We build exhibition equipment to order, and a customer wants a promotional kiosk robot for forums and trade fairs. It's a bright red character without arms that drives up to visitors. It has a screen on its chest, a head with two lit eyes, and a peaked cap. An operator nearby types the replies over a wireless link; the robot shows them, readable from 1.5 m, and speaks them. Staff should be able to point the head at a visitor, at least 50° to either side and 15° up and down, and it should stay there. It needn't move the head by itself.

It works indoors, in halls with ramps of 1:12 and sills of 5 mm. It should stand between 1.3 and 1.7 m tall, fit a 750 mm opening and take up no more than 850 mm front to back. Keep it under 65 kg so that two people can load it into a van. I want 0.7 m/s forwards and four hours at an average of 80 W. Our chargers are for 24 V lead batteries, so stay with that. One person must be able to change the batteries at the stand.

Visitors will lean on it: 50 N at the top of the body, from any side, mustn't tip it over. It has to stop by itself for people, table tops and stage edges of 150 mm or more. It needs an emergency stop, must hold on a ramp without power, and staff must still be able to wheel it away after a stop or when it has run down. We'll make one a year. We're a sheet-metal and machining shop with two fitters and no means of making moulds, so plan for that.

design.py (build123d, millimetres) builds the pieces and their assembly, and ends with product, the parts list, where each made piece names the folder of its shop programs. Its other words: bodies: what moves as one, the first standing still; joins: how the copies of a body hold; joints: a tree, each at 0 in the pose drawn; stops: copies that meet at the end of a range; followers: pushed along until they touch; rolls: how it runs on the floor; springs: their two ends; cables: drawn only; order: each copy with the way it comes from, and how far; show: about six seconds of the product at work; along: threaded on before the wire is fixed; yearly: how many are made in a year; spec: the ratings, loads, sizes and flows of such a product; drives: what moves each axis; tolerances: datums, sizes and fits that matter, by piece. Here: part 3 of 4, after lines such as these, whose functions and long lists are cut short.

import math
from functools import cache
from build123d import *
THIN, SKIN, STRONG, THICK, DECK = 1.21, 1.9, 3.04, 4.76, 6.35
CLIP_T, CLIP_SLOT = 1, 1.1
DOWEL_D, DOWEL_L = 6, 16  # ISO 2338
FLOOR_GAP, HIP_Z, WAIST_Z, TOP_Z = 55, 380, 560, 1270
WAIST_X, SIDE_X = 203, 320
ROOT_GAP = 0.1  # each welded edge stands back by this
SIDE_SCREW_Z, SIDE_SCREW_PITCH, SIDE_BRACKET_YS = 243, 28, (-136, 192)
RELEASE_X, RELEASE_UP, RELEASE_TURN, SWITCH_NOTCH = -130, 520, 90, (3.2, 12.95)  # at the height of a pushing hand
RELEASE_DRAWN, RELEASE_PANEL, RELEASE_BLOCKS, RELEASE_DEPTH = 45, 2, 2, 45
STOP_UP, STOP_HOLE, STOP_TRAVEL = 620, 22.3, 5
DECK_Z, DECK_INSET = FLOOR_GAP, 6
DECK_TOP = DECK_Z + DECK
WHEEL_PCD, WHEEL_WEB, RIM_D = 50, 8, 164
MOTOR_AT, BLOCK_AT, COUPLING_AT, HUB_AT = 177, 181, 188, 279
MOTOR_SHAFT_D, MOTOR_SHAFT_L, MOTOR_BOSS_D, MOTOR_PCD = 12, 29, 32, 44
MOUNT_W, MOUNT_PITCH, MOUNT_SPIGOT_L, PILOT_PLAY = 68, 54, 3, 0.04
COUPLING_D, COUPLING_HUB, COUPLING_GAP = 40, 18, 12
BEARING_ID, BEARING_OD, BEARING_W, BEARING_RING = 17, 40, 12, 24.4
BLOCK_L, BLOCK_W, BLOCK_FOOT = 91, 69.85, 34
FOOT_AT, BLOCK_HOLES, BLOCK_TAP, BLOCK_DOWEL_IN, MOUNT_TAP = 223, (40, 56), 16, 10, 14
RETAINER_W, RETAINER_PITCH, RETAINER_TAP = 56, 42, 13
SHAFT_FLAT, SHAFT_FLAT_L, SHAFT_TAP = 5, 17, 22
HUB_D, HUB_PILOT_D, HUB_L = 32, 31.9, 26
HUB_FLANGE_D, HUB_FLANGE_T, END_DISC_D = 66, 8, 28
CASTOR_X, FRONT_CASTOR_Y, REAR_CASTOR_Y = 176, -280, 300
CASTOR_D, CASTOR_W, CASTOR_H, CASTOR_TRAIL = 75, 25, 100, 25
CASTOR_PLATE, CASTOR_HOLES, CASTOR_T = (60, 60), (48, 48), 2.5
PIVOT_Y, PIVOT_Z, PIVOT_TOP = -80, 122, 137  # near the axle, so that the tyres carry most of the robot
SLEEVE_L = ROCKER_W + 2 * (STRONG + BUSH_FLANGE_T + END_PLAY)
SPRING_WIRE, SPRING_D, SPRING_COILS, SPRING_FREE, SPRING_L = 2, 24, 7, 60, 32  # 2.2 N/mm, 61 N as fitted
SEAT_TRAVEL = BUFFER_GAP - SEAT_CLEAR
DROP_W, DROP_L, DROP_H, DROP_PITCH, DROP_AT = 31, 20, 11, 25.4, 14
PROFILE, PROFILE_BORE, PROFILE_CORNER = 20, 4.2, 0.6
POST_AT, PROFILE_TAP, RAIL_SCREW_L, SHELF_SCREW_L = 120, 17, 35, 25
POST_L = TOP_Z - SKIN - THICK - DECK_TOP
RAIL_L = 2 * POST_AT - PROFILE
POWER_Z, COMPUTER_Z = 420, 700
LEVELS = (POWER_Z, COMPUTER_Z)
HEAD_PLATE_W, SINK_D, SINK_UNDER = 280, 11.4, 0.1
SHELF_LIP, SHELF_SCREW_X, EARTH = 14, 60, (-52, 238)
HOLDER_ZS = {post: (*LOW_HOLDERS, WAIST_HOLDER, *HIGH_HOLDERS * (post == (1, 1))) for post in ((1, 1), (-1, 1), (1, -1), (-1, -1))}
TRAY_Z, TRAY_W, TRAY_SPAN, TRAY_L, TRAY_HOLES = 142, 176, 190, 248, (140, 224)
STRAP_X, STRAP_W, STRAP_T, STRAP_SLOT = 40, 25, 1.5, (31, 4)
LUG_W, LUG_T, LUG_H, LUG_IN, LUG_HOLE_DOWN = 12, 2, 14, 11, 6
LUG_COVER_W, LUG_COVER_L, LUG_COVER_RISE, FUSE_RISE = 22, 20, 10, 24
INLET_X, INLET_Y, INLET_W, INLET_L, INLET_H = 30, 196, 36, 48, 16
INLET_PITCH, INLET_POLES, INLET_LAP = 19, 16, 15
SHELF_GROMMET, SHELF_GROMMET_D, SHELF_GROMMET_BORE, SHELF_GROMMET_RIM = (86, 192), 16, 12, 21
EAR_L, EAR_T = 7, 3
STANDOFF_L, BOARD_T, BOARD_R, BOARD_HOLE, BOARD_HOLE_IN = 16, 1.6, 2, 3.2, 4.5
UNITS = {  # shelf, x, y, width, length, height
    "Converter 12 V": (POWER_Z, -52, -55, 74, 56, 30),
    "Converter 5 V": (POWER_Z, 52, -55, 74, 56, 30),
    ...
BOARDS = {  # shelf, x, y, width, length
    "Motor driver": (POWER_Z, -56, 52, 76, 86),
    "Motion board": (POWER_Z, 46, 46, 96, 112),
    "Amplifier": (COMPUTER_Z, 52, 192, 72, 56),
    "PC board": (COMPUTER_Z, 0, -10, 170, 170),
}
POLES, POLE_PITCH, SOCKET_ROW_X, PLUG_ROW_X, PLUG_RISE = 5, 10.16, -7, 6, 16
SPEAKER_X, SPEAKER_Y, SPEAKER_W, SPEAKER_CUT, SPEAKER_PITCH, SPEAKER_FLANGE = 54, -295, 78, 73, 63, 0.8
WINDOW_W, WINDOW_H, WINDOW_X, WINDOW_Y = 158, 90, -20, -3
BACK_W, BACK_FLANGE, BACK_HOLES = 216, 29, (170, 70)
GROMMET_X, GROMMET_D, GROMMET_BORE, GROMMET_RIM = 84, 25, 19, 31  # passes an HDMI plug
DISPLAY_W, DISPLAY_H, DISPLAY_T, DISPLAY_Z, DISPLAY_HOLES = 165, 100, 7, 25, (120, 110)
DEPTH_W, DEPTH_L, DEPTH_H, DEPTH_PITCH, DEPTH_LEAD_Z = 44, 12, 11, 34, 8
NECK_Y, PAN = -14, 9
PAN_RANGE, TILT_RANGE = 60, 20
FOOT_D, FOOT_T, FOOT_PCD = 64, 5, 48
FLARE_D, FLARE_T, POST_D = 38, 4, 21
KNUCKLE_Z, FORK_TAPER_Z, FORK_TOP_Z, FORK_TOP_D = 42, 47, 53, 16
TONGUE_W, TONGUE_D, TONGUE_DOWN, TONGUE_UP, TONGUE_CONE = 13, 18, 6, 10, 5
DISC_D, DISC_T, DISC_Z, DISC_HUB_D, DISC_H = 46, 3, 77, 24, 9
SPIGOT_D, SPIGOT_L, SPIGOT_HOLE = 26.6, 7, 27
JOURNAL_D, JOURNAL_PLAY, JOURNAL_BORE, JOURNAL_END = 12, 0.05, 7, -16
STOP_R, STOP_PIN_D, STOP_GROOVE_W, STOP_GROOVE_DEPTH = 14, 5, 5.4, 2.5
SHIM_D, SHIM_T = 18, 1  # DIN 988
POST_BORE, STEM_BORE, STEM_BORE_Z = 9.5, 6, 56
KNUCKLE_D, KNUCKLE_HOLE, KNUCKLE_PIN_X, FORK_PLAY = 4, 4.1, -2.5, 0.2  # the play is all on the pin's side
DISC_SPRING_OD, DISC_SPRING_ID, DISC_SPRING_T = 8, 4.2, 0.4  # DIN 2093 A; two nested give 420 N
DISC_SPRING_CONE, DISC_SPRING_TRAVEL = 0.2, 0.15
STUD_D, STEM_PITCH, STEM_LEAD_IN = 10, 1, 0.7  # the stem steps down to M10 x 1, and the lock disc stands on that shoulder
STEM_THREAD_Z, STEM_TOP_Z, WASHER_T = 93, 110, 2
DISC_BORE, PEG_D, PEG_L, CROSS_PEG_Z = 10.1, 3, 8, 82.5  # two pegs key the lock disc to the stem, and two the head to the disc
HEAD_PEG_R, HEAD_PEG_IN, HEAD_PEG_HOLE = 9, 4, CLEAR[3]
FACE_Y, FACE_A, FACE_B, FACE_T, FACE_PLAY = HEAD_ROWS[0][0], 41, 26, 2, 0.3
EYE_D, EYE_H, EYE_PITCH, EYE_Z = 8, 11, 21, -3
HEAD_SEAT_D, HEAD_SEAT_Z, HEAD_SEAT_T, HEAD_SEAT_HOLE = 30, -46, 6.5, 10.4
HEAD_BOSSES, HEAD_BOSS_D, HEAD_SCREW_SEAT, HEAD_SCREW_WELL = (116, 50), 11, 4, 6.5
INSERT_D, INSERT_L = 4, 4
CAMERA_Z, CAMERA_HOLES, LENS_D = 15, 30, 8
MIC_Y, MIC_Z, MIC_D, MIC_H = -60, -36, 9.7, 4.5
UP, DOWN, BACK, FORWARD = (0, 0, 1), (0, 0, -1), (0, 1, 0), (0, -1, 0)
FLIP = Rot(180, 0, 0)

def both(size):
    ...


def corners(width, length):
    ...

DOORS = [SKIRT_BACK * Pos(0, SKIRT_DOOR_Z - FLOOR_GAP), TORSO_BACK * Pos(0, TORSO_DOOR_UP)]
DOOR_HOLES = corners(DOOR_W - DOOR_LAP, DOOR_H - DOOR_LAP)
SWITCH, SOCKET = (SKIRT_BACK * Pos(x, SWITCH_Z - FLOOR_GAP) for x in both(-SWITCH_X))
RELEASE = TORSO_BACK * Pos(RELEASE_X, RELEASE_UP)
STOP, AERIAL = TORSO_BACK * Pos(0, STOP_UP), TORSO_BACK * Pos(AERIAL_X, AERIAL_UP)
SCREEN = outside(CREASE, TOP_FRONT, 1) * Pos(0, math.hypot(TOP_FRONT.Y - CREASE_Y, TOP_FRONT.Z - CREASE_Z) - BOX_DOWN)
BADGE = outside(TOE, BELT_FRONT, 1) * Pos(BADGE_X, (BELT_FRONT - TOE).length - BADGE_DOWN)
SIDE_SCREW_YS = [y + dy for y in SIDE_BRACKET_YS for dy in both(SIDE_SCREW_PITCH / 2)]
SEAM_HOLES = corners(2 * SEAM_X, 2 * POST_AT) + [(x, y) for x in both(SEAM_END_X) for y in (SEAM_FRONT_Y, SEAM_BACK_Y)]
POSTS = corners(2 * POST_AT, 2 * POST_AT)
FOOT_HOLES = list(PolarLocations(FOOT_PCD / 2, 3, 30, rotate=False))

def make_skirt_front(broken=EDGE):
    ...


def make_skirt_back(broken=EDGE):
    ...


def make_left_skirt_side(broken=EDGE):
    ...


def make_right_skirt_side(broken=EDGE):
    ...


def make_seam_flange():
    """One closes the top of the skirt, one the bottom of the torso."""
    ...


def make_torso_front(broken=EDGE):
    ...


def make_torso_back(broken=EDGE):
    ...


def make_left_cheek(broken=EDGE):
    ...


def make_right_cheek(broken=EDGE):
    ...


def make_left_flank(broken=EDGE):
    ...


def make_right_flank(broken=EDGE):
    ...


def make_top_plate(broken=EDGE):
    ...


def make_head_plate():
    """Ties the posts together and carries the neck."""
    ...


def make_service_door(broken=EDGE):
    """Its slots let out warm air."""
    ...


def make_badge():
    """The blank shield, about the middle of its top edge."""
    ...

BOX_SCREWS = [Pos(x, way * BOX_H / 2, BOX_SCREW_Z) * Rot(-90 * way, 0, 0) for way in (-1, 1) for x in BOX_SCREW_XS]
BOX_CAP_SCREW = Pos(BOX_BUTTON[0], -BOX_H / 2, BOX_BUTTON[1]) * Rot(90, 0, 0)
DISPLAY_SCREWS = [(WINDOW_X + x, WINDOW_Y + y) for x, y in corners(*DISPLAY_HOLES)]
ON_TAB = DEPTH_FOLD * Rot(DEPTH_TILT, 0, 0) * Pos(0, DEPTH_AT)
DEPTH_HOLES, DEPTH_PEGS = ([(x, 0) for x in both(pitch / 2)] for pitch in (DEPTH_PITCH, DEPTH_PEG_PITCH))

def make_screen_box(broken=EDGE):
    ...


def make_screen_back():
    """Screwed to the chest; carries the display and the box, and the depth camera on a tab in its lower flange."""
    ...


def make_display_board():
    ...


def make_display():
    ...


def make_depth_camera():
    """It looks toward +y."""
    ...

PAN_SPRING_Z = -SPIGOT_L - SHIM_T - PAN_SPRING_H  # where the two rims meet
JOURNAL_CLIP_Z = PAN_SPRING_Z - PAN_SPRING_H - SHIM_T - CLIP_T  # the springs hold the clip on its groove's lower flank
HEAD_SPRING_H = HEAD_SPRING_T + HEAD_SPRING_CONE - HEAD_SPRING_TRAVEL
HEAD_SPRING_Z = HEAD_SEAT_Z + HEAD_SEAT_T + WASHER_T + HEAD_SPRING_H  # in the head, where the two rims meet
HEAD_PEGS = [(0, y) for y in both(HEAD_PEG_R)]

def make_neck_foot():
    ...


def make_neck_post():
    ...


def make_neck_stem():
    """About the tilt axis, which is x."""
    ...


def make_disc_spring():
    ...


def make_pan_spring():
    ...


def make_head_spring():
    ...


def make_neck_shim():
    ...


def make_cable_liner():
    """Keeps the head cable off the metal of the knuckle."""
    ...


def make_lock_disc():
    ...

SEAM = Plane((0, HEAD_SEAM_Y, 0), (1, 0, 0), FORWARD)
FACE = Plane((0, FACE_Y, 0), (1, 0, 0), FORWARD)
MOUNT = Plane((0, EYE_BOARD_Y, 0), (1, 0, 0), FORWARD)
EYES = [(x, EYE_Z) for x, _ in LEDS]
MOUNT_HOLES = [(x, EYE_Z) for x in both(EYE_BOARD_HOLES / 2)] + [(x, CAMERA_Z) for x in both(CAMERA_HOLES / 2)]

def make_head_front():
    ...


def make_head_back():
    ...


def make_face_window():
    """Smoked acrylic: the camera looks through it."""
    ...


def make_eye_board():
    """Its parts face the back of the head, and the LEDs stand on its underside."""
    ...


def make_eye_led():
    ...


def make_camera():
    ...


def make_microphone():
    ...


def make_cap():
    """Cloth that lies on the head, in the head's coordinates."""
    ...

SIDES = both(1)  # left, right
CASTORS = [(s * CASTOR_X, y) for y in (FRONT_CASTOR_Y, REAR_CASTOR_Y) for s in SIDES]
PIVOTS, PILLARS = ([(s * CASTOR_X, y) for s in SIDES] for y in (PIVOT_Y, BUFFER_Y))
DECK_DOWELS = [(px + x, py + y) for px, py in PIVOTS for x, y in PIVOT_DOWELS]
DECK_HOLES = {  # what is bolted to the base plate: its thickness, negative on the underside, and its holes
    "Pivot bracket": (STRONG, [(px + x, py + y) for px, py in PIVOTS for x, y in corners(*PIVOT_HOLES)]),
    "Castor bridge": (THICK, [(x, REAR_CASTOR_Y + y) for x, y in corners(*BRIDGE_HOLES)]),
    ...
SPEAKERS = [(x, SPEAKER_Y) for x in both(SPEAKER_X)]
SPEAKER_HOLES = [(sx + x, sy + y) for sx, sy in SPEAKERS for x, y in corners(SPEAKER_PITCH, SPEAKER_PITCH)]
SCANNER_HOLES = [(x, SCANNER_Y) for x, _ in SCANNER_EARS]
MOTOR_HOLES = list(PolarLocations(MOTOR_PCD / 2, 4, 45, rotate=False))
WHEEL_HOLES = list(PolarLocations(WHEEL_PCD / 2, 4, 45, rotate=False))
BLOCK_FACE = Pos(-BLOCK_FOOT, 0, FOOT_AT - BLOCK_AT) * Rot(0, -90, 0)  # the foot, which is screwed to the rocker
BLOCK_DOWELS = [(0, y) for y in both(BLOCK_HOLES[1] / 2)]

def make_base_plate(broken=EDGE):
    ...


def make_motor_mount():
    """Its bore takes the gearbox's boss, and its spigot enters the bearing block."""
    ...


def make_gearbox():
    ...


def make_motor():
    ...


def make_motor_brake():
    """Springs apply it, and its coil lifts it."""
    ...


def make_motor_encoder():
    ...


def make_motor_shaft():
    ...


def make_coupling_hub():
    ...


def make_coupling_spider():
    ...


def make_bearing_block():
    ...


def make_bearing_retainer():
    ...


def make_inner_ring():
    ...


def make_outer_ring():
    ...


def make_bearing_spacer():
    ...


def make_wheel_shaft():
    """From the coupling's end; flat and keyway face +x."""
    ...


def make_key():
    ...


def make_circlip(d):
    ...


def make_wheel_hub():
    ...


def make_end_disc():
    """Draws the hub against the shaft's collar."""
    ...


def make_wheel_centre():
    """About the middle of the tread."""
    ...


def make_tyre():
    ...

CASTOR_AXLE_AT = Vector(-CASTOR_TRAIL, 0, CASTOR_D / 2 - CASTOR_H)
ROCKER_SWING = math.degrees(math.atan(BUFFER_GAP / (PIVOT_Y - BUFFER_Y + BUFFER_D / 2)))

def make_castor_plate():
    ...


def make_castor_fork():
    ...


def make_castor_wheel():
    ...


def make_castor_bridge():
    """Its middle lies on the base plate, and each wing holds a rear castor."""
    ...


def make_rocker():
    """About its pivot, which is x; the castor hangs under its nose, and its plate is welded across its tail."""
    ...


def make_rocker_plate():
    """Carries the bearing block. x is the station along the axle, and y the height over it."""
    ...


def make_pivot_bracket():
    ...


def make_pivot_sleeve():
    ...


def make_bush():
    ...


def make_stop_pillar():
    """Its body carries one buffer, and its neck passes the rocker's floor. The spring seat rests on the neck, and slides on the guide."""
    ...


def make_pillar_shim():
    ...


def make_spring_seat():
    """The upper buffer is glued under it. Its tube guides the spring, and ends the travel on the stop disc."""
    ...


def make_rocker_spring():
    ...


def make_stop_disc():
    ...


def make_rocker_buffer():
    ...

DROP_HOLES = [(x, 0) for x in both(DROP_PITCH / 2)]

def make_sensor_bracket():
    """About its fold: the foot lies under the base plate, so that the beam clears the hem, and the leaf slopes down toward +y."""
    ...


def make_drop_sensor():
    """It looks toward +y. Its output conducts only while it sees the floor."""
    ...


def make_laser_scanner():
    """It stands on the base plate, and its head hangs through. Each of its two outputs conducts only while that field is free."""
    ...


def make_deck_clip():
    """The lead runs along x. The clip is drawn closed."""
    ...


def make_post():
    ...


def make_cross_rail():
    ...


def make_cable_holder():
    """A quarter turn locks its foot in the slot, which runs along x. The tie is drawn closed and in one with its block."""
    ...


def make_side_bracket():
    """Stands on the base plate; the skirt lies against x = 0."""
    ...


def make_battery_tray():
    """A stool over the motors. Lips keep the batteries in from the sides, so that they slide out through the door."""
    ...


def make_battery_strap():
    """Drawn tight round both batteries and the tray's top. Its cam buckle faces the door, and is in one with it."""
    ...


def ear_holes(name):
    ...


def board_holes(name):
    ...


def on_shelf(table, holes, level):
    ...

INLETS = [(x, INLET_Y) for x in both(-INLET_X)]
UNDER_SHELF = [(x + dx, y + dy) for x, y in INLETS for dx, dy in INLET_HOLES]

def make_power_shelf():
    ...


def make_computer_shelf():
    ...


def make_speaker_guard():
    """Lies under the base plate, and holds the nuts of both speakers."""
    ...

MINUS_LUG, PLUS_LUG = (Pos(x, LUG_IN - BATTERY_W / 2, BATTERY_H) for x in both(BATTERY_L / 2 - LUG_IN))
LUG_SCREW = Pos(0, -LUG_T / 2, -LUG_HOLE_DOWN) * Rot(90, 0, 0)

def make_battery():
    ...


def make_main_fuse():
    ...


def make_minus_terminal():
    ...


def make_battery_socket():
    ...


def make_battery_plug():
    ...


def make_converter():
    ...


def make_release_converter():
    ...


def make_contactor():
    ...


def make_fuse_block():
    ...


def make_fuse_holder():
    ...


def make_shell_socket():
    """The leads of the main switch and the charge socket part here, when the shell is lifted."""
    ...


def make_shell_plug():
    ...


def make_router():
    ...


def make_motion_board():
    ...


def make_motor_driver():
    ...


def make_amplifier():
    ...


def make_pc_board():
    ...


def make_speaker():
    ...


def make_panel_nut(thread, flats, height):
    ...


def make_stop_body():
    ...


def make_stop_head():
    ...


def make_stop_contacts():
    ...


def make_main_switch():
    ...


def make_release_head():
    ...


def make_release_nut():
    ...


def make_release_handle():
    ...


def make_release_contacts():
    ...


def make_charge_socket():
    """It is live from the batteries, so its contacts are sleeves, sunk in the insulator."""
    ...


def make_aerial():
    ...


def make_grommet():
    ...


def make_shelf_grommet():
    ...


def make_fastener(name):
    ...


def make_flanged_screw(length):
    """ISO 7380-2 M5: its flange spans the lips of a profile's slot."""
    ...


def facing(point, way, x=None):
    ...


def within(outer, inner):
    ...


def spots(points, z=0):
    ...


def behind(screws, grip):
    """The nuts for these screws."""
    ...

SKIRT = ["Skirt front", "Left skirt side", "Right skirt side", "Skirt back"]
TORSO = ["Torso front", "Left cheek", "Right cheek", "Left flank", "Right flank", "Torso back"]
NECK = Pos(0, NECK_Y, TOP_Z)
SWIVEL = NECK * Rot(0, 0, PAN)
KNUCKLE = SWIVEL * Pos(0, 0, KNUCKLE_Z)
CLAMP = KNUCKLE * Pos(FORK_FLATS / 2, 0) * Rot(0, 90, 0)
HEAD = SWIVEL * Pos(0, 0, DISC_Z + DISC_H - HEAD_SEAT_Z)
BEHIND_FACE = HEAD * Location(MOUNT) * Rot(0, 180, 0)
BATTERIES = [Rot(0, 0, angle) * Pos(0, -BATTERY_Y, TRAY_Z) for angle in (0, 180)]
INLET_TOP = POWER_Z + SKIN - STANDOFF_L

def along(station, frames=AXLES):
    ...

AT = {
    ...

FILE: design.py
    "Side bracket": [facing((s * SIDE_X, y, DECK_TOP), UP, (s, 0, 0)) for s in SIDES for y in SIDE_BRACKET_YS],
    "Battery tray": [Pos(0, 0, DECK_TOP)],
    "Battery strap": [Pos(x, 0, TRAY_Z) for x in both(STRAP_X)],
    "Battery": BATTERIES,
    "Main fuse": within(BATTERIES, [PLUS_LUG]),
    "Minus terminal": within(BATTERIES, [MINUS_LUG]),
    "Battery socket": spots(INLETS, INLET_TOP - INLET_H / 2),
    "Battery plug": within(spots(INLETS, INLET_TOP - INLET_H / 2), [Pos(0, INLET_L - INLET_LAP) * Rot(0, 0, 180)]),
    "Shelf grommet": spots([SHELF_GROMMET], POWER_Z + SKIN),
    "Power shelf": [Pos(0, 0, POWER_Z)],
    "Computer shelf": [Pos(0, 0, COMPUTER_Z)],
    "Speaker guard": [Pos(0, SPEAKER_Y, DECK_Z - SKIN)],
    "Speaker": [place * FLIP for place in spots(SPEAKERS, DECK_TOP + SPEAKER_FLANGE)],
    **{name: [Pos(x, y, z + SKIN)] for name, (z, x, y, *_) in UNITS.items()},
    **{name: [Pos(x, y, z + STANDOFF_L)] for name, (z, x, y, *_) in BOARDS.items()},
    **dict.fromkeys(SKIRT + TORSO, [Location()]),
    "Seam flange": [Pos(0, 0, WAIST_Z - SKIN), Pos(0, 0, WAIST_Z)],
    "Top plate": [Pos(0, 0, TOP_Z - SKIN)],
    "Head plate": [Pos(0, 0, DECK_TOP + POST_L)],
    "Service door": DOORS,
    "Badge": [BADGE],
    **dict.fromkeys(["Stop button body", "Stop button head", "Stop button contacts", "Stop button nut"], [STOP]),
    "Main switch": [SWITCH],
    "Main switch nut": [SWITCH],
    **dict.fromkeys(["Release switch head", "Release switch handle", "Release switch contacts"], [RELEASE]),
    "Release switch nut": [RELEASE * Pos(0, 0, RELEASE_PANEL - SKIN)],
    "Charge socket": [SOCKET],
    "Charge socket nut": [SOCKET],
    "Aerial": [AERIAL],
    "Aerial nut": [AERIAL],
    "Screen back": [SCREEN],
    "Screen box": [SCREEN],
    "Grommet": [SCREEN * Pos(GROMMET_X, 0)],
    "Display board": [SCREEN * Pos(WINDOW_X, WINDOW_Y, DISPLAY_Z)],
    "Display": [SCREEN * Pos(WINDOW_X, WINDOW_Y, DISPLAY_Z + BOARD_T)],
    "Depth camera": [SCREEN * ON_TAB],
    "Neck foot": [NECK],
    "Neck post": [SWIVEL],
    "Neck shim": [SWIVEL * Pos(0, 0, z) for z in (-SPIGOT_L - SHIM_T, JOURNAL_CLIP_Z + CLIP_T)],
    "Pan spring": within([SWIVEL * Pos(0, 0, PAN_SPRING_Z)], [Location(), FLIP]),
    "Neck circlip": [SWIVEL * Pos(0, 0, JOURNAL_CLIP_Z)],
    "Neck stem": [KNUCKLE],
    "Lock disc": [SWIVEL * Pos(0, 0, DISC_Z)],
    "Head spring": within([HEAD * Pos(0, 0, HEAD_SPRING_Z)], [FLIP, Location()]),
    "Head front": [HEAD],
    "Head back": [HEAD],
    "Cap": [HEAD],
    "Face window": [HEAD * Location(FACE.offset(-FACE_T))],
    "Eye board": [BEHIND_FACE * Pos(0, EYE_Z)],
    "Eye LED": within([HEAD * Location(MOUNT)], spots(EYES)),
    "Camera": [BEHIND_FACE * Pos(0, CAMERA_Z)],
    "Microphone": [HEAD * Pos(0, MIC_Y, MIC_Z)],
    "Cable liner": [KNUCKLE * Pos(0, 0, -TONGUE_DOWN)],
    "Disc spring": [CLAMP, CLAMP * Pos(0, 0, DISC_SPRING_T)],
    "Cable holder": [facing((x * POST_AT, y * RAIL_L / 2, z), (0, -y, 0), UP) for (x, y), zs in HOLDER_ZS.items() for z in zs],
}
AT["Shell plug"] = within(AT["Shell socket"], [Pos(PLUG_ROW_X, 0, UNITS["Shell socket"][5])])

BLOCK_FACES = within(AT["Bearing block"], [BLOCK_FACE])
CASTOR_BOLTS = within(spots(CASTORS, CASTOR_H), spots(corners(*CASTOR_HOLES)))
PIVOT_BOLTS = [facing((s * (CASTOR_X + SLEEVE_L / 2 + STRONG), PIVOT_Y, PIVOT_Z), (s, 0, 0)) for s in SIDES]
SIDE_SCREWS = [facing((s * (SIDE_X + SKIN), y, SIDE_SCREW_Z), (s, 0, 0)) for s in SIDES for y in SIDE_SCREW_YS]
SEAM_SCREWS = [place * FLIP for place in spots(SEAM_HOLES, WAIST_Z - SKIN)]
EARTH_SCREWS = spots([EARTH], POWER_Z + SKIN)
DOOR_SCREWS = within(DOORS, spots(DOOR_HOLES, SKIN))
UNIT_SCREWS = [place for z in LEVELS for place in spots(on_shelf(UNITS, ear_holes, z), z + SKIN + EAR_T)]
STANDOFFS = [place for z in LEVELS for place in spots(on_shelf(BOARDS, board_holes, z), z)]
SPEAKER_SCREWS = spots(SPEAKER_HOLES, DECK_TOP + SPEAKER_FLANGE)
CHEST_SCREWS = within([SCREEN], spots(corners(*BACK_HOLES), THIN))
COVER_SCREWS = within([SCREEN], [*BOX_SCREWS, BOX_CAP_SCREW])
SCANNER_SCREWS = spots(SCANNER_HOLES, DECK_TOP + EAR_T)
DROP_SCREWS = within(AT["Drop sensor"], spots(DROP_HOLES, DROP_H))
DEPTH_SCREWS = within(AT["Depth camera"], spots(DEPTH_HOLES, DEPTH_H))
SOCKET_STANDOFFS = [place * FLIP for place in spots(UNDER_SHELF, POWER_Z + SKIN)]
FOOT_SCREWS = within([NECK * Pos(0, 0, FOOT_T)], FOOT_HOLES)
FACE_INSERTS = within([BEHIND_FACE], spots(MOUNT_HOLES))
SEAM_INSERTS = within([HEAD * Location(SEAM) * FLIP], spots(corners(*HEAD_BOSSES)))


def under_deck(holes):
    return [place * FLIP for place in spots(holes, DECK_Z)]


FASTENERS = {
    "Thread-locked motor screw": ("ISO7380 M5x16", within(along(BLOCK_AT + MOUNT_SPIGOT_L), MOTOR_HOLES)),
    "Thread-locked mount screw": ("ISO7380 M5x16", within(along(MOTOR_AT), [at * FLIP for at in spots(corners(MOUNT_PITCH, MOUNT_PITCH))])),
    "Thread-locked set screw": ("ISO4026 M6x12", within(AT["Coupling hub"], [Pos(SHAFT_FLAT + 12, 0, COUPLING_HUB / 2) * Rot(0, 90, 0)])),
    "Retainer screw": ("ISO7380 M4x12", within(along(BLOCK_AT + BLOCK_L + SKIN), spots(corners(RETAINER_PITCH, RETAINER_PITCH)))),
    "Thread-locked block screw": ("ISO4762 M6x20", within(BLOCK_FACES, spots(corners(*BLOCK_HOLES), DECK))),
    "Block dowel": (f"ISO2338 {DOWEL_D}x{DOWEL_L}", within(BLOCK_FACES, spots(BLOCK_DOWELS, -BLOCK_DOWEL_IN))),
    "Thread-locked wheel screw": ("ISO7380 M6x16", within(along(HUB_AT + HUB_FLANGE_T + WHEEL_WEB), WHEEL_HOLES)),
    "Thread-locked end screw": ("ISO7380 M8x25", along(HUB_AT + HUB_L + THICK)),
    "Deck dowel": (f"ISO2338 {DOWEL_D}x{DOWEL_L}", spots(DECK_DOWELS, DECK_Z)),
    "Deck screw": ("ISO7380 M6x20", [place * FLIP for t, holes in DECK_HOLES.values() for place in spots(holes, DECK_Z + min(t, 0))]),
    "Deck nut": ("ISO10511 M6", [place for t, holes in DECK_HOLES.values() for place in spots(holes, DECK_TOP + max(t, 0))]),
    "Castor screw": ("ISO7380 M6x16", along(STRONG, CASTOR_BOLTS[:8]) + along(THICK, CASTOR_BOLTS[8:])),
    "Castor nut": ("ISO10511 M6", behind(CASTOR_BOLTS, CASTOR_T)),
    "Pivot bolt": ("ISO4762 M8x100", PIVOT_BOLTS),
    "Pivot nut": ("ISO10511 M8", behind(PIVOT_BOLTS, SLEEVE_L + 2 * STRONG)),
    "Thread-locked pillar screw": ("ISO7380 M6x20", under_deck(PILLARS)),
    "Thread-locked spring screw": ("ISO7380 M6x25", along(THICK, AT["Stop disc"])),
    "Scanner screw": ("ISO7380 M4x12", SCANNER_SCREWS),
    "Scanner clinch nut": ("CLINCH M4", behind(SCANNER_SCREWS, EAR_T + DECK)),
    "Sensor screw": ("ISO7380 M3x16", DROP_SCREWS),
    "Sensor clinch nut": ("CLINCH M3", behind(DROP_SCREWS, DROP_H + SKIN)),
    "Lug screw": ("ISO7380 M5x8", within(BATTERIES, within([MINUS_LUG, PLUS_LUG], [LUG_SCREW]))),
    "Socket standoff": (f"STANDOFF M3x{STANDOFF_L}", SOCKET_STANDOFFS),
    "Socket screw": ("ISO7380 M3x20", along(STANDOFF_L + INLET_H, SOCKET_STANDOFFS)),
    "Post screw": ("ISO7380 M5x20", under_deck(POSTS)),
    "Top screw": ("ISO10642 M5x16", spots(POSTS, TOP_Z - SKIN - SINK_UNDER)),
    "Shelf clinch nut": ("CLINCH M5", behind(AT["Shelf screw"], PROFILE + SKIN)),
    "Earth screw": ("ISO7380 M4x8", EARTH_SCREWS),
    "Earth clinch nut": ("CLINCH M4", behind(EARTH_SCREWS, SKIN)),
    "Side screw": ("ISO7380 M5x8", SIDE_SCREWS),
    "Side clinch nut": ("CLINCH M5", behind(SIDE_SCREWS, SKIN + STRONG)),
    "Seam screw": ("ISO7380 M5x10", SEAM_SCREWS),
    "Flange clinch nut": ("CLINCH M5", behind(SEAM_SCREWS, 2 * SKIN)),
    "Door screw": ("ISO7380 M4x8", DOOR_SCREWS),
    "Door clinch nut": ("CLINCH M4", behind(DOOR_SCREWS, 2 * SKIN)),
    "Unit screw": ("ISO7380 M4x8", UNIT_SCREWS),
    "Unit clinch nut": ("CLINCH M4", behind(UNIT_SCREWS, EAR_T + SKIN)),
    "Board standoff": (f"STANDOFF M3x{STANDOFF_L}", STANDOFFS),
    "Board screw": ("ISO7380 M3x6", along(STANDOFF_L + BOARD_T, STANDOFFS)),
    "Speaker screw": ("ISO7380 M3x12", SPEAKER_SCREWS),
    "Speaker clinch nut": ("CLINCH M3", behind(SPEAKER_SCREWS, SPEAKER_FLANGE + DECK + SKIN)),
    "Chest screw": ("ISO7380 M4x8", CHEST_SCREWS),
    "Chest clinch nut": ("CLINCH M4", behind(CHEST_SCREWS, SKIN + THIN)),
    "Display standoff": (f"STANDOFF M3x{DISPLAY_Z}", within([SCREEN], spots(DISPLAY_SCREWS))),
    "Display screw": ("ISO7380 M3x6", within([SCREEN], spots(DISPLAY_SCREWS, DISPLAY_Z + BOARD_T))),
    "Depth camera screw": ("ISO7380 M3x16", DEPTH_SCREWS),
    "Depth camera clinch nut": ("CLINCH M3", behind(DEPTH_SCREWS, DEPTH_H + THIN)),
    "Cover screw": ("ISO7380 M3x6", COVER_SCREWS[:-1]),
    "Cover cap screw": ("ISO4762 M3x8", COVER_SCREWS[-1:]),
    "Cover clinch nut": ("CLINCH M3", behind(COVER_SCREWS, 2 * THIN + ROOT_GAP)),
    "Foot screw": ("ISO7380 M4x16", FOOT_SCREWS),
    "Foot clinch nut": ("CLINCH M4", behind(FOOT_SCREWS, FOOT_T + SKIN + THICK)),
    "Pan stop pin": ("ISO2338 5x6", [SWIVEL * Pos(0, STOP_R, FOOT_T + FLARE_T) * FLIP]),
    "Thread-locked knuckle screw": ("ISO4762 M4x8", [CLAMP * Pos(0, 0, 2 * DISC_SPRING_T + DISC_SPRING_CONE - DISC_SPRING_TRAVEL)]),
    "Knuckle pin": ("ISO2338 4x10", [KNUCKLE * Pos(KNUCKLE_PIN_X, 0) * Rot(0, -90, 0)]),
    "Cross peg": (f"ISO2338 {PEG_D}x{PEG_L}",
                  [SWIVEL * Pos(0, 0, CROSS_PEG_Z) * Rot(0, angle, 0) * Pos(0, 0, STEM_BORE / 2) for angle in both(90)]),
    "Head peg": (f"ISO2338 {PEG_D}x{PEG_L}", within([SWIVEL], spots(HEAD_PEGS, DISC_Z + DISC_H - HEAD_PEG_IN))),
    "Head washer": (f"ISO7089 M{STUD_D}", [HEAD * Pos(0, 0, HEAD_SEAT_Z + HEAD_SEAT_T)]),
    "Head nut": (f"ISO10511 M{STUD_D}x{STEM_PITCH}", [HEAD * Pos(0, 0, HEAD_SPRING_Z + HEAD_SPRING_H)]),
    "Head insert": (f"INSERT M3x{INSERT_L}", FACE_INSERTS + SEAM_INSERTS),
    "Face screw": ("ISO7380 M3x6", along(BOARD_T, FACE_INSERTS)),
    "Head screw": ("ISO4762 M3x8", along(HEAD_SCREW_SEAT, SEAM_INSERTS)),
}
AT |= {name: places for name, (_, places) in FASTENERS.items()}


def copies(name, piece=None):
    if name in FASTENERS:
        piece = make_fastener(FASTENERS[name][0])
    return [place * piece for place in AT[name]]


if __name__ == "__main__":
    assembly = Compound(children=[
        *copies("Base plate", make_base_plate()),  # Base plate
        *copies("Motor mount", make_motor_mount()),  # Motor mount
        *copies("Gearbox", make_gearbox()),  # Gearbox
        *copies("Drive motor", make_motor()),  # Drive motor
        *copies("Motor brake", make_motor_brake()),  # Motor brake
        *copies("Motor encoder", make_motor_encoder()),  # Motor encoder
        *copies("Motor shaft", make_motor_shaft()),  # Motor shaft
        *copies("Coupling hub", make_coupling_hub()),  # Coupling hub
        *copies("Coupling spider", make_coupling_spider()),  # Coupling spider
        *copies("Bearing block", make_bearing_block()),  # Bearing block
        *copies("Bearing retainer", make_bearing_retainer()),  # Bearing retainer
        *copies("Bearing inner ring", make_inner_ring()),  # Bearing inner ring
        *copies("Bearing outer ring", make_outer_ring()),  # Bearing outer ring
        *copies("Bearing spacer", make_bearing_spacer()),  # Bearing spacer
        *copies("Wheel shaft", make_wheel_shaft()),  # Wheel shaft
        *copies("Shaft circlip", make_circlip(BEARING_ID)),  # Shaft circlip
        *copies("Key", make_key()),  # Key
        *copies("Wheel hub", make_wheel_hub()),  # Wheel hub
        *copies("End disc", make_end_disc()),  # End disc
        *copies("Wheel centre", make_wheel_centre()),  # Wheel centre
        *copies("Tyre", make_tyre()),  # Tyre
        *copies("Castor plate", make_castor_plate()),  # Castor plate
        *copies("Castor fork", make_castor_fork()),  # Castor fork
        *copies("Castor wheel", make_castor_wheel()),  # Castor wheel
        *copies("Castor bridge", make_castor_bridge()),  # Castor bridge
        *copies("Pivot bracket", make_pivot_bracket()),  # Pivot bracket
        *copies("Rocker", make_rocker()),  # Rocker
        *copies("Rocker plate", make_rocker_plate()),  # Rocker plate
        *copies("Pivot sleeve", make_pivot_sleeve()),  # Pivot sleeve
        *copies("Pivot bush", make_bush()),  # Pivot bush
        *copies("Stop pillar", make_stop_pillar()),  # Stop pillar
        *copies("Pillar shim", make_pillar_shim()),  # Pillar shim
        *copies("Spring seat", make_spring_seat()),  # Spring seat
        *copies("Rocker spring", make_rocker_spring()),  # Rocker spring
        *copies("Stop disc", make_stop_disc()),  # Stop disc
        *copies("Rocker buffer", make_rocker_buffer()),  # Rocker buffer
        *copies("Laser scanner", make_laser_scanner()),  # Laser scanner
        *copies("Sensor bracket", make_sensor_bracket()),  # Sensor bracket
        *copies("Drop sensor", make_drop_sensor()),  # Drop sensor
        *copies("Deck clip", make_deck_clip()),  # Deck clip
        *copies("Post", make_post()),  # Post
        *copies("Cross rail", make_cross_rail()),  # Cross rail
        *copies("Side bracket", make_side_bracket()),  # Side bracket
        *copies("Battery tray", make_battery_tray()),  # Battery tray
        *copies("Battery strap", make_battery_strap()),  # Battery strap
        *copies("Battery", make_battery()),  # Battery
        *copies("Main fuse", make_main_fuse()),  # Main fuse
        *copies("Minus terminal", make_minus_terminal()),  # Minus terminal
        *copies("Battery socket", make_battery_socket()),  # Battery socket
        *copies("Battery plug", make_battery_plug()),  # Battery plug
        *copies("Shelf grommet", make_shelf_grommet()),  # Shelf grommet
        *copies("Power shelf", make_power_shelf()),  # Power shelf
        *copies("Computer shelf", make_computer_shelf()),  # Computer shelf
        *copies("Speaker guard", make_speaker_guard()),  # Speaker guard
        *copies("Speaker", make_speaker()),  # Speaker
        *copies("Converter 12 V", make_converter()),  # Converter 12 V
        *copies("Converter 5 V", make_converter()),  # Converter 5 V
        *copies("Release converter", make_release_converter()),  # Release converter
        *copies("Contactor", make_contactor()),  # Contactor
        *copies("Fuse block", make_fuse_block()),  # Fuse block
        *copies("Charge fuse", make_fuse_holder()),  # Charge fuse
        *copies("Shell socket", make_shell_socket()),  # Shell socket
        *copies("Shell plug", make_shell_plug()),  # Shell plug
        *copies("Router", make_router()),  # Router
        *copies("Motor driver", make_motor_driver()),  # Motor driver
        *copies("Motion board", make_motion_board()),  # Motion board
        *copies("Amplifier", make_amplifier()),  # Amplifier
        *copies("PC board", make_pc_board()),  # PC board
        *copies("Skirt front", make_skirt_front()),  # Skirt front
        *copies("Left skirt side", make_left_skirt_side()),  # Left skirt side
        *copies("Right skirt side", make_right_skirt_side()),  # Right skirt side
        *copies("Skirt back", make_skirt_back()),  # Skirt back
        *copies("Torso front", make_torso_front()),  # Torso front
        *copies("Left cheek", make_left_cheek()),  # Left cheek
        *copies("Right cheek", make_right_cheek()),  # Right cheek
        *copies("Left flank", make_left_flank()),  # Left flank
        *copies("Right flank", make_right_flank()),  # Right flank
        *copies("Torso back", make_torso_back()),  # Torso back
        *copies("Seam flange", make_seam_flange()),  # Seam flange
        *copies("Top plate", make_top_plate()),  # Top plate
        *copies("Head plate", make_head_plate()),  # Head plate
        *copies("Service door", make_service_door()),  # Service door
        *copies("Badge", make_badge()),  # Badge

        *copies("Stop button body", make_stop_body()),  # Stop button body
        *copies("Stop button head", make_stop_head()),  # Stop button head
        *copies("Stop button contacts", make_stop_contacts()),  # Stop button contacts
        *copies("Stop button nut", make_panel_nut(22, 27, 6)),  # Stop button nut
        *copies("Main switch", make_main_switch()),  # Main switch
        *copies("Main switch nut", make_panel_nut(22, 27, 6)),  # Main switch nut
        *copies("Release switch head", make_release_head()),  # Release switch head
        *copies("Release switch handle", make_release_handle()),  # Release switch handle
        *copies("Release switch nut", make_release_nut()),  # Release switch nut
        *copies("Release switch contacts", make_release_contacts()),  # Release switch contacts
        *copies("Charge socket", make_charge_socket()),  # Charge socket
        *copies("Charge socket nut", make_panel_nut(16, 19, 3)),  # Charge socket nut
        *copies("Aerial", make_aerial()),  # Aerial
        *copies("Aerial nut", make_panel_nut(6, 9, 3)),  # Aerial nut
        *copies("Screen back", make_screen_back()),  # Screen back
        *copies("Screen box", make_screen_box()),  # Screen box
        *copies("Grommet", make_grommet()),  # Grommet
        *copies("Display board", make_display_board()),  # Display board
        *copies("Display", make_display()),  # Display
        *copies("Depth camera", make_depth_camera()),  # Depth camera
        *copies("Neck foot", make_neck_foot()),  # Neck foot
        *copies("Neck post", make_neck_post()),  # Neck post
        *copies("Neck shim", make_neck_shim()),  # Neck shim
        *copies("Pan spring", make_pan_spring()),  # Pan spring
        *copies("Neck circlip", make_circlip(JOURNAL_D)),  # Neck circlip
        *copies("Neck stem", make_neck_stem()),  # Neck stem
        *copies("Lock disc", make_lock_disc()),  # Lock disc
        *copies("Head spring", make_head_spring()),  # Head spring
        *copies("Head front", make_head_front()),  # Head front
        *copies("Head back", make_head_back()),  # Head back
        *copies("Cap", make_cap()),  # Cap
        *copies("Face window", make_face_window()),  # Face window
        *copies("Eye board", make_eye_board()),  # Eye board
        *copies("Eye LED", make_eye_led()),  # Eye LED
        *copies("Camera", make_camera()),  # Camera
        *copies("Microphone", make_microphone()),  # Microphone
        *copies("Cable liner", make_cable_liner()),  # Cable liner
        *copies("Disc spring", make_disc_spring()),  # Disc spring
        *copies("Cable holder", make_cable_holder()),  # Cable holder
        *copies("Thread-locked motor screw"),  # Thread-locked motor screw
        *copies("Thread-locked mount screw"),  # Thread-locked mount screw
        *copies("Thread-locked set screw"),  # Thread-locked set screw
        *copies("Retainer screw"),  # Retainer screw
        *copies("Thread-locked block screw"),  # Thread-locked block screw
        *copies("Block dowel"),  # Block dowel
        *copies("Thread-locked wheel screw"),  # Thread-locked wheel screw
        *copies("Thread-locked end screw"),  # Thread-locked end screw
        *copies("Deck dowel"),  # Deck dowel
        *copies("Deck screw"),  # Deck screw
        *copies("Deck nut"),  # Deck nut
        *copies("Castor screw"),  # Castor screw
        *copies("Castor nut"),  # Castor nut
        *copies("Pivot bolt"),  # Pivot bolt
        *copies("Pivot nut"),  # Pivot nut
        *copies("Thread-locked pillar screw"),  # Thread-locked pillar screw
        *copies("Thread-locked spring screw"),  # Thread-locked spring screw
        *copies("Scanner screw"),  # Scanner screw
        *copies("Scanner clinch nut"),  # Scanner clinch nut
        *copies("Sensor screw"),  # Sensor screw
        *copies("Sensor clinch nut"),  # Sensor clinch nut
        *copies("Lug screw"),  # Lug screw
        *copies("Socket standoff"),  # Socket standoff
        *copies("Socket screw"),  # Socket screw
        *copies("Post screw"),  # Post screw
        *copies("Top screw"),  # Top screw
        *copies("Rail screw", make_flanged_screw(RAIL_SCREW_L)),  # Rail screw
        *copies("Shelf screw", make_flanged_screw(SHELF_SCREW_L)),  # Shelf screw
        *copies("Shelf clinch nut"),  # Shelf clinch nut
        *copies("Earth screw"),  # Earth screw
        *copies("Earth clinch nut"),  # Earth clinch nut
        *copies("Side screw"),  # Side screw
        *copies("Side clinch nut"),  # Side clinch nut
        *copies("Seam screw"),  # Seam screw
        *copies("Flange clinch nut"),  # Flange clinch nut
        *copies("Door screw"),  # Door screw
        *copies("Door clinch nut"),  # Door clinch nut
        *copies("Unit screw"),  # Unit screw
        *copies("Unit clinch nut"),  # Unit clinch nut
        *copies("Board standoff"),  # Board standoff
        *copies("Board screw"),  # Board screw
        *copies("Speaker screw"),  # Speaker screw
        *copies("Speaker clinch nut"),  # Speaker clinch nut
        *copies("Chest screw"),  # Chest screw
        *copies("Chest clinch nut"),  # Chest clinch nut
        *copies("Display standoff"),  # Display standoff
        *copies("Display screw"),  # Display screw
        *copies("Depth camera screw"),  # Depth camera screw
        *copies("Depth camera clinch nut"),  # Depth camera clinch nut
        *copies("Cover screw"),  # Cover screw
        *copies("Cover cap screw"),  # Cover cap screw
        *copies("Cover clinch nut"),  # Cover clinch nut
        *copies("Foot screw"),  # Foot screw
        *copies("Foot clinch nut"),  # Foot clinch nut
        *copies("Pan stop pin"),  # Pan stop pin
        *copies("Thread-locked knuckle screw"),  # Thread-locked knuckle screw
        *copies("Knuckle pin"),  # Knuckle pin
        *copies("Cross peg"),  # Cross peg
        *copies("Head peg"),  # Head peg
        *copies("Head washer"),  # Head washer
        *copies("Head nut"),  # Head nut
        *copies("Head insert"),  # Head insert
        *copies("Face screw"),  # Face screw
        *copies("Head screw"),  # Head screw
    ])


# ---- The product


def named(name, part=0, of=1):
    """The copies of a piece, or one of several equal shares of them."""
    count = len(AT[name])
    return [f"{name}-{k + 1}" for k in range(part * count // of, (part + 1) * count // of)]


def place_of(copy):
    name, _, number = copy.rpartition("-")
    return AT[name][int(number) - 1]


def point(copy, *local):
    return (place_of(copy) * Pos(*local or (0, 0, 0))).position


def axis(copy, local=UP):
    return Vector([round(v, 6) + 0.0 for v in point(copy, *local) - point(copy)])


def made(material, finish, *names, **more):
    return {name: {"folder": name.lower().replace(" ", "_"), "material": material, "finish": finish, **more} for name in names}


def bought(label, material, finish, grams, **more):
    return {"bought": label, "material": material, "finish": finish, "grams": grams, **more}


def thread(male, d, pitch, start, end):
    return {"male": male, "d": d, "pitch": pitch, "from": list(start), "to": list(end)}


def panel_threads(male, d, pitch, start, end):
    return [thread(male, d, pitch, (0, 0, -start), (0, 0, -end))]


RED, BLACK = "#a50f16 paint", "black anodised"
SHEET, STEEL, BAR = "aluminium 5052-H32", "mild steel S235", "free-cutting steel 11SMnPb30"
GEAR_MOTOR = ("planetary gear motor 56 mm, 24 V 60 W, 40:1, 75 rpm, 4 N m, spring-applied brake 0.15 N m 12 V 4 W, encoder 500 pulses, "
              "with suppression capacitors")
COUPLING = "jaw coupling 40 x 48, bores 12, 17 N m"
DRIVE_WHEEL = "drive wheel 200 x 50, solid rubber on an aluminium centre, pilot 32, 4 holes on 50"
CASTOR = "swivel castor, top plate 60 x 60, 75 x 25 polyurethane, 75 kg"
SHELL_CONNECTOR = "pluggable terminal block, 5 poles, 41 A, keyed, finger-proof on both halves"
STOP_BUTTON = "emergency stop button 22 mm, 40 mm head, twist release, 2 NC"
ISOLATOR, CHARGE_INLET = "main switch 22 mm, battery isolator 48 V 50 A", "charge socket, round 16 mm, 3 female contacts, 7 A"
RELEASE_SWITCH = "panel selector switch 22 mm, 2 positions, spring return, 1 NO + 1 NC"
BATTERY_CONNECTOR = "battery connector, 2 poles, 50 A, keyed, finger-proof"
LUG_THREADS = [thread(False, 5, 0.8, (0, LUG_T / 2, -LUG_HOLE_DOWN), (0, (LUG_COVER_L - LUG_T) / 2, -LUG_HOLE_DOWN))]
WHIP, LCD = "Wi-Fi aerial 2.4 GHz with bulkhead socket", "7 inch LCD display 1024 x 600, HDMI, 5 V 3 W"
STEM_THREAD = thread(True, STUD_D, STEM_PITCH, (0, 0, STEM_THREAD_Z - KNUCKLE_Z), (0, 0, STEM_TOP_Z - KNUCKLE_Z))

pieces = {
    **made(SHEET, RED, *SKIRT, *TORSO, "Seam flange", "Top plate", "Service door"),
    **made(SHEET, "aluminium", "Base plate", "Head plate", "Power shelf", "Computer shelf", "Speaker guard"),
    **made(SHEET, "#26282a paint", "Screen box", "Screen back"),
    **made(STEEL, "zinc steel", "Bearing retainer", "End disc", "Castor bridge", "Rocker", "Rocker plate", "Pivot bracket", "Stop disc",
           "Side bracket", "Battery tray", "Pillar shim", "Sensor bracket"),
    **made("brass C360", "brass", "Spring seat"),
    **made("spring steel", "blackened spring steel", "Rocker spring"),
    **made("aluminium 6063-T6", "aluminium", "Post", "Cross rail"),
    **made("aluminium 6061-T6", "aluminium", "Bearing block", "Motor mount"),
    **made("steel C45", "blackened steel", "Wheel shaft", "Wheel hub"),
    **made(BAR, "blackened steel", "Bearing spacer", "Pivot sleeve", "Stop pillar", "Neck post"),
    **made("aluminium 6061-T6", BLACK, "Neck foot", "Lock disc"),
    **made(BAR, "blackened steel", "Neck stem", threads=[STEM_THREAD]),
    **made("PA12", "#121212 paint", "Head front", "Head back"),
    **made("acrylic", "#1c2420 plastic", "Face window"),
    **made("acrylic", "white plastic", "Badge"),
    **made("rubber", "black rubber", "Rocker buffer"),
    **made("FR4", "green", "Motion board", "Eye board"),
    "Gearbox": bought(GEAR_MOTOR, "steel and zinc", "steel", 680,
                      threads=[thread(False, 5, 0.8, hole.position, hole.position - (0, 0, 10)) for hole in MOTOR_HOLES]),
    "Drive motor": bought(GEAR_MOTOR, "zinc steel", "grey zinc steel", 860),
    "Motor brake": bought(GEAR_MOTOR, "steel", "blackened steel", 230),
    "Motor encoder": bought(GEAR_MOTOR, "pa6", "black plastic", 25),
    "Motor shaft": bought(GEAR_MOTOR, "steel C45", "steel", 31),
    "Coupling hub": bought(COUPLING, "aluminium", "aluminium", 63,
                           threads=[thread(False, 6, 1, (MOTOR_SHAFT_D / 2, 0, COUPLING_HUB / 2), (COUPLING_D / 2, 0, COUPLING_HUB / 2))]),
    "Coupling spider": bought(COUPLING, "TPU", "red plastic", 7),
    "Bearing inner ring": {"bought": "BEARING 6203"},
    "Bearing outer ring": {"bought": "BEARING 6203"},
    "Shaft circlip": bought("shaft circlip DIN 471 17 x 1, groove 16.2 x 1.1", "spring steel", "blackened spring steel", 0.83,
                            flexible=True),
    "Neck circlip": bought("shaft circlip DIN 471 12 x 1, groove 11.5 x 1.1", "spring steel", "blackened spring steel", 0.5, flexible=True),
    "Key": bought("parallel key DIN6885 A 5 x 5 x 20, steel C45", "steel C45", "bright steel", 3.7),
    "Cable holder": bought("twist-in cable clip for profile 20, slot 6, with its tie", "pa6", "black plastic", 2),
    "Deck clip": bought("self-adhesive cable clip 19 x 19, for 3 to 4 mm", "pa6", "black plastic", 1),
    "Cable liner": bought("nylon tube 4 x 3, 15 long", "pa6", "black plastic", 0.1),
    "Disc spring": bought("disc spring DIN 2093 A, 8 x 4.2 x 0.4, 210 N", "spring steel 51CrV4", "blackened spring steel", 0.11,
                          flexible=True),
    "Pan spring": bought("disc spring DIN 2093 C, 25 x 12.2 x 0.7, 600 N", "spring steel 51CrV4", "blackened spring steel", 2.05,
                         flexible=True),
    "Head spring": bought("disc spring DIN 2093 B, 20 x 10.2 x 0.8, 748 N", "spring steel 51CrV4", "blackened spring steel", 1.46,
                          flexible=True),
    "Neck shim": bought("shim ring 12 x 18 x 1, steel, DIN 988", "steel", "bright steel", 1.11),
    "Wheel centre": bought(DRIVE_WHEEL, "aluminium", "aluminium", 590),
    "Tyre": bought(DRIVE_WHEEL, "rubber", "black rubber", 590),
    "Castor plate": bought(CASTOR, "zinc steel", "zinc steel", 110),
    "Castor fork": bought(CASTOR, "zinc steel", "zinc steel", 175),
    "Castor wheel": bought(CASTOR, "polyurethane", "grey", 87),
    "Pivot bush": bought("flanged plain bush 12 x 14 x 9, flange 20, plastic", "filled pa6 with solid lubricant", "dark grey plastic",
                         0.77),
    **{name: bought(f"flanged button head screw ISO 7380-2 M5 x {length}", "steel", "zinc steel", grams,
                    threads=[thread(True, 5, 0.8, (0, 0, 0), (0, 0, -length))])
       for name, length, grams in (("Rail screw", RAIL_SCREW_L, 6.5), ("Shelf screw", SHELF_SCREW_L, 5))},
    "Battery strap": bought("lashing strap 25 x 800 with cam buckle, 2.5 kN", "fabric", "black fabric", 65),
    "Battery": bought("sealed lead battery 12 V 18 Ah, 181 x 77 x 167", "lead in ABS", "dark grey plastic", 5700),
    "Converter 12 V": bought("DC-DC converter 24 V to 12 V 6 A, cuts out under 21 V", "aluminium", "aluminium", 270),
    "Converter 5 V": bought("DC-DC converter 24 V to 5 V 3 A, cuts out under 21 V", "aluminium", "aluminium", 250),
    "Release converter": bought("DC-DC converter 24 V to 12 V 1.5 A, potted, works down to 15 V", "ABS", "black plastic", 35),
    "Contactor": bought("DC contactor 48 V 50 A, coil 12 V 3 W", "PA6", "black plastic", 210),
    "Fuse block": bought("fuse block, 4 blade fuses with minus bar: 15 A, 5 A, 2 A and 1 A", "PA6", "black plastic", 150),
    "Main fuse": bought("battery terminal fuse 30 A 32 V in a covered holder, for an M5 lug", "PA6", "red plastic", 35,
                        threads=LUG_THREADS),
    "Minus terminal": bought("covered battery terminal, for an M5 lug", "PA6", "black plastic", 20, threads=LUG_THREADS),
    "Battery socket": bought(BATTERY_CONNECTOR, "PC", "red plastic", 35),
    "Battery plug": bought(BATTERY_CONNECTOR, "PC", "red plastic", 35),
    "Laser scanner": bought("2D laser scanner 360 deg, class 1, 12 V 2 W, two fields with NPN outputs", "PC", "black plastic", 130),
    "Drop sensor": bought("laser distance switch 31 x 20 x 11, class 1, 12 V 0.3 W, NPN, set to 600 mm", "PBT", "black plastic", 20),
    "Depth camera": bought("time-of-flight depth camera 44 x 12 x 11, field 100 x 65 deg, 0.1 to 3 m, 30 frames/s, class 1, USB 5 V 2 W",
                           "aluminium", BLACK, 12),
    "Charge fuse": bought("fuse 5 A 32 V in its holder", "PA6", "black plastic", 55),
    "Shell socket": bought(SHELL_CONNECTOR, "PA6", "green plastic", 50),
    "Shell plug": bought(SHELL_CONNECTOR, "PA6", "green plastic", 35),
    "Router": bought("Wi-Fi router 5 V 4 W", "ABS", "white plastic", 120),
    "Motor driver": bought("dual DC motor driver module 36 V 2 x 10 A, settable current limit, PWM and direction", "FR4", "blue", 110),
    "Amplifier": bought("audio amplifier module 12 V 2 x 8 W", "FR4", "blue", 45),
    "PC board": bought("mini-ITX computer 170 x 170, fanless, 12 V 25 W", "FR4", "green", 620),
    "Speaker": bought("loudspeaker in a 78 mm square frame, 8 ohm 10 W", "zinc steel", "black", 178),
    "Stop button body": bought(STOP_BUTTON, "pa6", "yellow plastic", 14, threads=panel_threads(True, 22, 1.5, 0.5, 13)),
    "Stop button head": bought(STOP_BUTTON, "pa6", "red plastic", 14),
    "Stop button contacts": bought(STOP_BUTTON, "pa6", "grey plastic", 28),
    "Stop button nut": bought(STOP_BUTTON, "pa6", "grey plastic", 4, threads=panel_threads(False, 22, 1.5, SKIN, SKIN + 6)),
    "Main switch": bought(ISOLATOR, "pa6", "black plastic", 60, threads=panel_threads(True, 22, 1.5, 0.5, 32)),
    "Main switch nut": bought(ISOLATOR, "pa6", "grey plastic", 4, threads=panel_threads(False, 22, 1.5, SKIN, SKIN + 6)),
    "Release switch head": bought(RELEASE_SWITCH, "pa6", "black plastic", 12, threads=panel_threads(True, 22, 1.5, RELEASE_PANEL, 16)),
    "Release switch handle": bought(RELEASE_SWITCH, "pa6", "yellow plastic", 7),
    "Release switch nut": bought(RELEASE_SWITCH, "pa6", "grey plastic", 2.5, threads=panel_threads(False, 22, 1.5, RELEASE_PANEL, 6.87)),
    "Release switch contacts": bought(RELEASE_SWITCH, "pa6", "grey plastic", 31),
    "Charge socket": bought(CHARGE_INLET, "zinc alloy", "nickel", 13, threads=panel_threads(True, 16, 1, 0.5, 12)),
    "Charge socket nut": bought(CHARGE_INLET, "brass", "nickel", 2, threads=panel_threads(False, 16, 1, SKIN, SKIN + 3)),
    "Aerial": bought(WHIP, "TPE", "black plastic", 14, threads=panel_threads(True, 6, 0.75, 0.5, 12)),
    "Aerial nut": bought(WHIP, "brass", "brass", 1, threads=panel_threads(False, 6, 0.75, SKIN, SKIN + 3)),
    "Grommet": bought("rubber grommet for a 25 mm hole, 25 x 19, 2 mm panel", "rubber", "black rubber", 2.2, flexible=True),
    "Shelf grommet": bought("rubber grommet for a 16 mm hole, 16 x 12, 2 mm panel", "rubber", "black rubber", 1.44, flexible=True),
    "Display": bought(LCD, "glass", "#b9c1c3 plastic", 190),
    "Display board": bought(LCD, "FR4", "blue", 60),
    "Eye LED": bought("LED 8 mm, green, 2.1 V 20 mA", "epoxy", "#5dff7a plastic", 0.7),
    "Camera": bought("USB camera module 38 x 12, 5 V 1 W, with microphone input and lamp socket", "FR4", "black plastic", 5),
    "Microphone": bought("electret microphone, 9.7 mm capsule with solder pads", "aluminium", "aluminium", 0.6),
    "Cap": bought("peaked cap, white cotton", "fabric", "white fabric", 65),
    **{name: {"bought": size} for name, (size, _) in FASTENERS.items()},
}
for name in "Foot screw", "Thread-locked knuckle screw", "Knuckle pin", "Cover cap screw", "Head screw":
    pieces[name]["finish"] = "blackened steel"
for name in "Side screw", "Door screw":
    pieces[name]["finish"] = "zinc steel"

HANDS = ("left", "right")
CASTOR_NAMES = [f"{end} {hand} castor" for end in ("front", "rear") for hand in HANDS]
ON_WHEEL = ["Motor shaft", "Coupling hub", "Coupling spider", "Thread-locked set screw", "Wheel shaft", "Shaft circlip",
            "Bearing inner ring", "Bearing spacer", "Key", "Wheel hub", "End disc", "Thread-locked end screw", "Wheel centre", "Tyre",
            "Thread-locked wheel screw"]
ON_ROCKER = ["Rocker", "Rocker plate", "Pivot bush", "Bearing block", "Block dowel", "Thread-locked block screw", "Bearing outer ring",
             "Bearing retainer", "Retainer screw", "Motor mount", "Thread-locked mount screw", "Thread-locked motor screw", "Gearbox",
             "Drive motor", "Motor brake", "Motor encoder"]
ON_NECK = ["Neck post", "Pan stop pin", "Neck shim", "Pan spring", "Neck circlip", "Knuckle pin"]
ON_HEAD = ["Neck stem", "Cable liner", "Disc spring", "Thread-locked knuckle screw", "Lock disc", "Cross peg", "Head peg", "Head front",
           "Head back", "Head washer", "Head spring", "Head nut", "Head insert", "Head screw", "Face screw", "Face window", "Eye board",
           "Eye LED", "Camera", "Microphone", "Cap"]


def shares(names, part=0, of=1):
    return [copy for name in names for copy in named(name, part, of)]


def hinge(name, on, copy, local_axis, local_point=(0, 0, 0), moves=None, **more):
    return {"name": name, "type": "hinge", "on": on, "moves": moves or name, "at": point(copy, *local_point),
            "axis": axis(copy, local_axis), **more}


bodies = {"frame": ["Base plate-1"], "neck": shares(ON_NECK), "head": shares(ON_HEAD), "stop button": named("Stop button head"),
          "brake release": named("Release switch handle")}
joints = [
    hinge("head pan", "frame", "Neck post-1", UP, moves="neck", range=[-PAN_RANGE - PAN, PAN_RANGE - PAN],
          holds_by=["Neck post-1", "Neck foot-1"]),
    hinge("head tilt", "neck", "Neck stem-1", (1, 0, 0), moves="head", range=[-TILT_RANGE, TILT_RANGE],
          holds_by=["Neck post-1", "Neck stem-1"]),
    {"name": "stop button", "type": "slide", "on": "frame", "moves": "stop button", "at": STOP.position,
     "axis": axis("Stop button head-1", DOWN), "range": [0, STOP_TRAVEL],
     "holds_by": ["Stop button head-1", "Stop button body-1"]},
    hinge("brake release", "frame", "Release switch handle-1", UP, range=[-RELEASE_TURN, 0],
          holds_by=["Release switch handle-1", "Release switch head-1"]),
]
springs, followers = [], []
stops = [{"joint": joint["name"], "at": end, "between": pair}
         for joint, pair in zip(joints, (["Pan stop pin-1", "Neck foot-1"], ["Neck stem-1", "Neck post-1"])) for end in joint["range"]]
for k, hand in enumerate(HANDS):
    wheel, rocker, seat = f"{hand} wheel", f"{hand} rocker", f"{hand} spring seat"
    lower, upper = named("Rocker buffer", k, 2)
    bodies[rocker] = shares(ON_ROCKER, k, 2) + shares(["Castor plate", "Castor screw", "Castor nut"], k, 4)
    bodies[wheel] = shares(ON_WHEEL, k, 2)
    joints.append(hinge(rocker, "frame", f"Rocker-{k + 1}", (1, 0, 0), range=[-ROCKER_SWING, ROCKER_SWING], holds_by="load"))
    joints.append({"name": wheel, "type": "hinge", "on": rocker, "moves": wheel, "at": point(f"Tyre-{k + 1}"), "axis": (1, 0, 0)})
    stops += [{"joint": rocker, "at": end, "between": [f"Rocker-{k + 1}", buffer]}
              for end, buffer in zip(both(ROCKER_SWING), (lower, upper))]
    bodies[seat] = [f"Spring seat-{k + 1}", upper]
    joints.append({"name": seat, "type": "slide", "on": "frame", "moves": seat, "at": point(f"Spring seat-{k + 1}"), "axis": UP,
                   "range": [0, SEAT_TRAVEL]})
    stops += [{"joint": seat, "at": end, "between": shares(["Spring seat", name], k, 2)}
              for end, name in ((0, "Stop pillar"), (SEAT_TRAVEL, "Stop disc"))]
    followers.append({"joint": seat, "between": [upper, f"Rocker-{k + 1}"], "toward": -1})
    coil = f"Rocker spring-{k + 1}"
    springs.append({"copy": coil, "from": [seat, point(coil)], "to": ["frame", point(coil, 0, 0, SPRING_L)]})
for k, castor in enumerate(CASTOR_NAMES):
    fork = f"Castor fork-{k + 1}"
    bodies[f"{castor} fork"], bodies[f"{castor} wheel"] = [fork], [f"Castor wheel-{k + 1}"]
    joints.append(hinge(f"{castor} swivel", f"{HANDS[k]} rocker" if k < 2 else "frame", fork, UP, moves=f"{castor} fork"))
    joints.append(hinge(f"{castor} wheel", f"{castor} fork", fork, BACK, CASTOR_AXLE_AT))

SEAMS = [("Skirt front", "{} skirt side"), ("Skirt back", "{} skirt side"), ("Torso front", "{} cheek"), ("{} cheek", "{} flank"),
         ("Torso back", "{} flank")]
POWER_NUTS, POWER_STANDOFFS = len(on_shelf(UNITS, ear_holes, POWER_Z)), len(on_shelf(BOARDS, board_holes, POWER_Z))
PRESSED = {  # what is pressed into each copy before it is fitted
    **{copy: named("Side clinch nut", k, 4) for k, copy in enumerate(named("Side bracket"))},
    **{copy: named("Pivot bush", k, 2) for k, copy in enumerate(named("Rocker"))},
    **{copy: named("Block dowel", k, 2) for k, copy in enumerate(named("Bearing block"))},
    **{copy: named("Sensor clinch nut", k, 4) for k, copy in enumerate(named("Sensor bracket"))},
    "Base plate-1": shares(["Deck dowel", "Scanner clinch nut"]),
    "Seam flange-2": named("Flange clinch nut"),
    "Skirt back-1": named("Door clinch nut", 0, 2),
    "Torso back-1": named("Door clinch nut", 1, 2),
    "Torso front-1": named("Chest clinch nut"),
    "Power shelf-1": (named("Unit clinch nut")[:POWER_NUTS] + named("Board standoff")[:POWER_STANDOFFS] + named("Shelf clinch nut", 0, 2)
                      + shares(["Earth clinch nut", "Socket standoff"])),
    "Computer shelf-1": named("Unit clinch nut")[POWER_NUTS:] + named("Board standoff")[POWER_STANDOFFS:] + named("Shelf clinch nut", 1, 2),
    "Speaker guard-1": named("Speaker clinch nut"),
    "Lock disc-1": named("Head peg"),
    "Screen back-1": shares(["Display standoff", "Depth camera clinch nut", "Cover clinch nut"]),
    "Head plate-1": named("Foot clinch nut"),
    "Neck post-1": named("Pan stop pin"),
    "Head front-1": named("Head insert"),  # these are melted in
}
joins = [
    # The shell's seams are open corners, TIG-welded and ground flush
    *([a.format(hand) + "-1", b.format(hand) + "-1", "weld"] for a, b in SEAMS for hand in ("Left", "Right")),
    *([f"{name}-1", "Seam flange-1", "weld"] for name in SKIRT),
    *([f"{name}-1", "Seam flange-2", "weld"] for name in TORSO if "cheek" not in name),
    *([f"{name}-1", "Top plate-1", "weld"] for name in TORSO if "flank" not in name),
    *([*pair, "weld"] for pair in zip(named("Rocker"), named("Rocker plate"))),
    *([*pair, "glue"] for k in range(2) for pair in zip(named("Rocker buffer", k, 2), shares(["Stop pillar", "Spring seat"], k, 2))),
    *([clip, "Base plate-1", "glue"] for clip in named("Deck clip")),
    *([strap, battery, "tie"] for strap in named("Battery strap") for battery in named("Battery")),
    *([holder, f"Post-{POSTS.index((x * POST_AT, y * POST_AT)) + 1}", "clamp"]
      for holder, (x, y) in zip(named("Cable holder"), (post for post, zs in HOLDER_ZS.items() for _ in zs))),
    *([peg, "Lock disc-1", "press"] for peg in named("Cross peg")),
    *([part, host, "press"] for host, parts in PRESSED.items() for part in parts),
    *([copy, f"Wheel shaft-{k + 1}", "press"] for k in range(2) for copy in named("Bearing inner ring", k, 2)),
    *([copy, "Eye board-1", "solder"] for copy in named("Eye LED")),
    ["Knuckle pin-1", "Neck post-1", "press"], ["Cable liner-1", "Neck stem-1", "glue"],
    ["Badge-1", "Skirt front-1", "glue"],
    ["Face window-1", "Head front-1", "glue"], ["Microphone-1", "Head front-1", "glue"],
    ["Cap-1", "Head back-1", "rests"], ["Cap-1", "Head front-1", "rests"],
]


# ---- Order of assembly


def put(what, way=UP, travel=60):
    return [{"put": what.split(", ") if isinstance(what, str) else what, "from": way, "travel": travel}]


def drive_in(what, travel=30, local=UP):
    """Copies that come along their own axes; standoffs come through from the far face."""
    ways = {}
    for copy in named(what) if isinstance(what, str) else what:
        ways.setdefault(tuple(axis(copy, DOWN if "standoff" in copy else local)), []).append(copy)
    return [step for way, some in ways.items() for step in put(some, way, travel)]


def reach_in(copy, travel, *moves):
    """A copy that is brought to its place round a corner."""
    return [{"put": [copy], "path": [axis(copy) * travel, *moves]}]
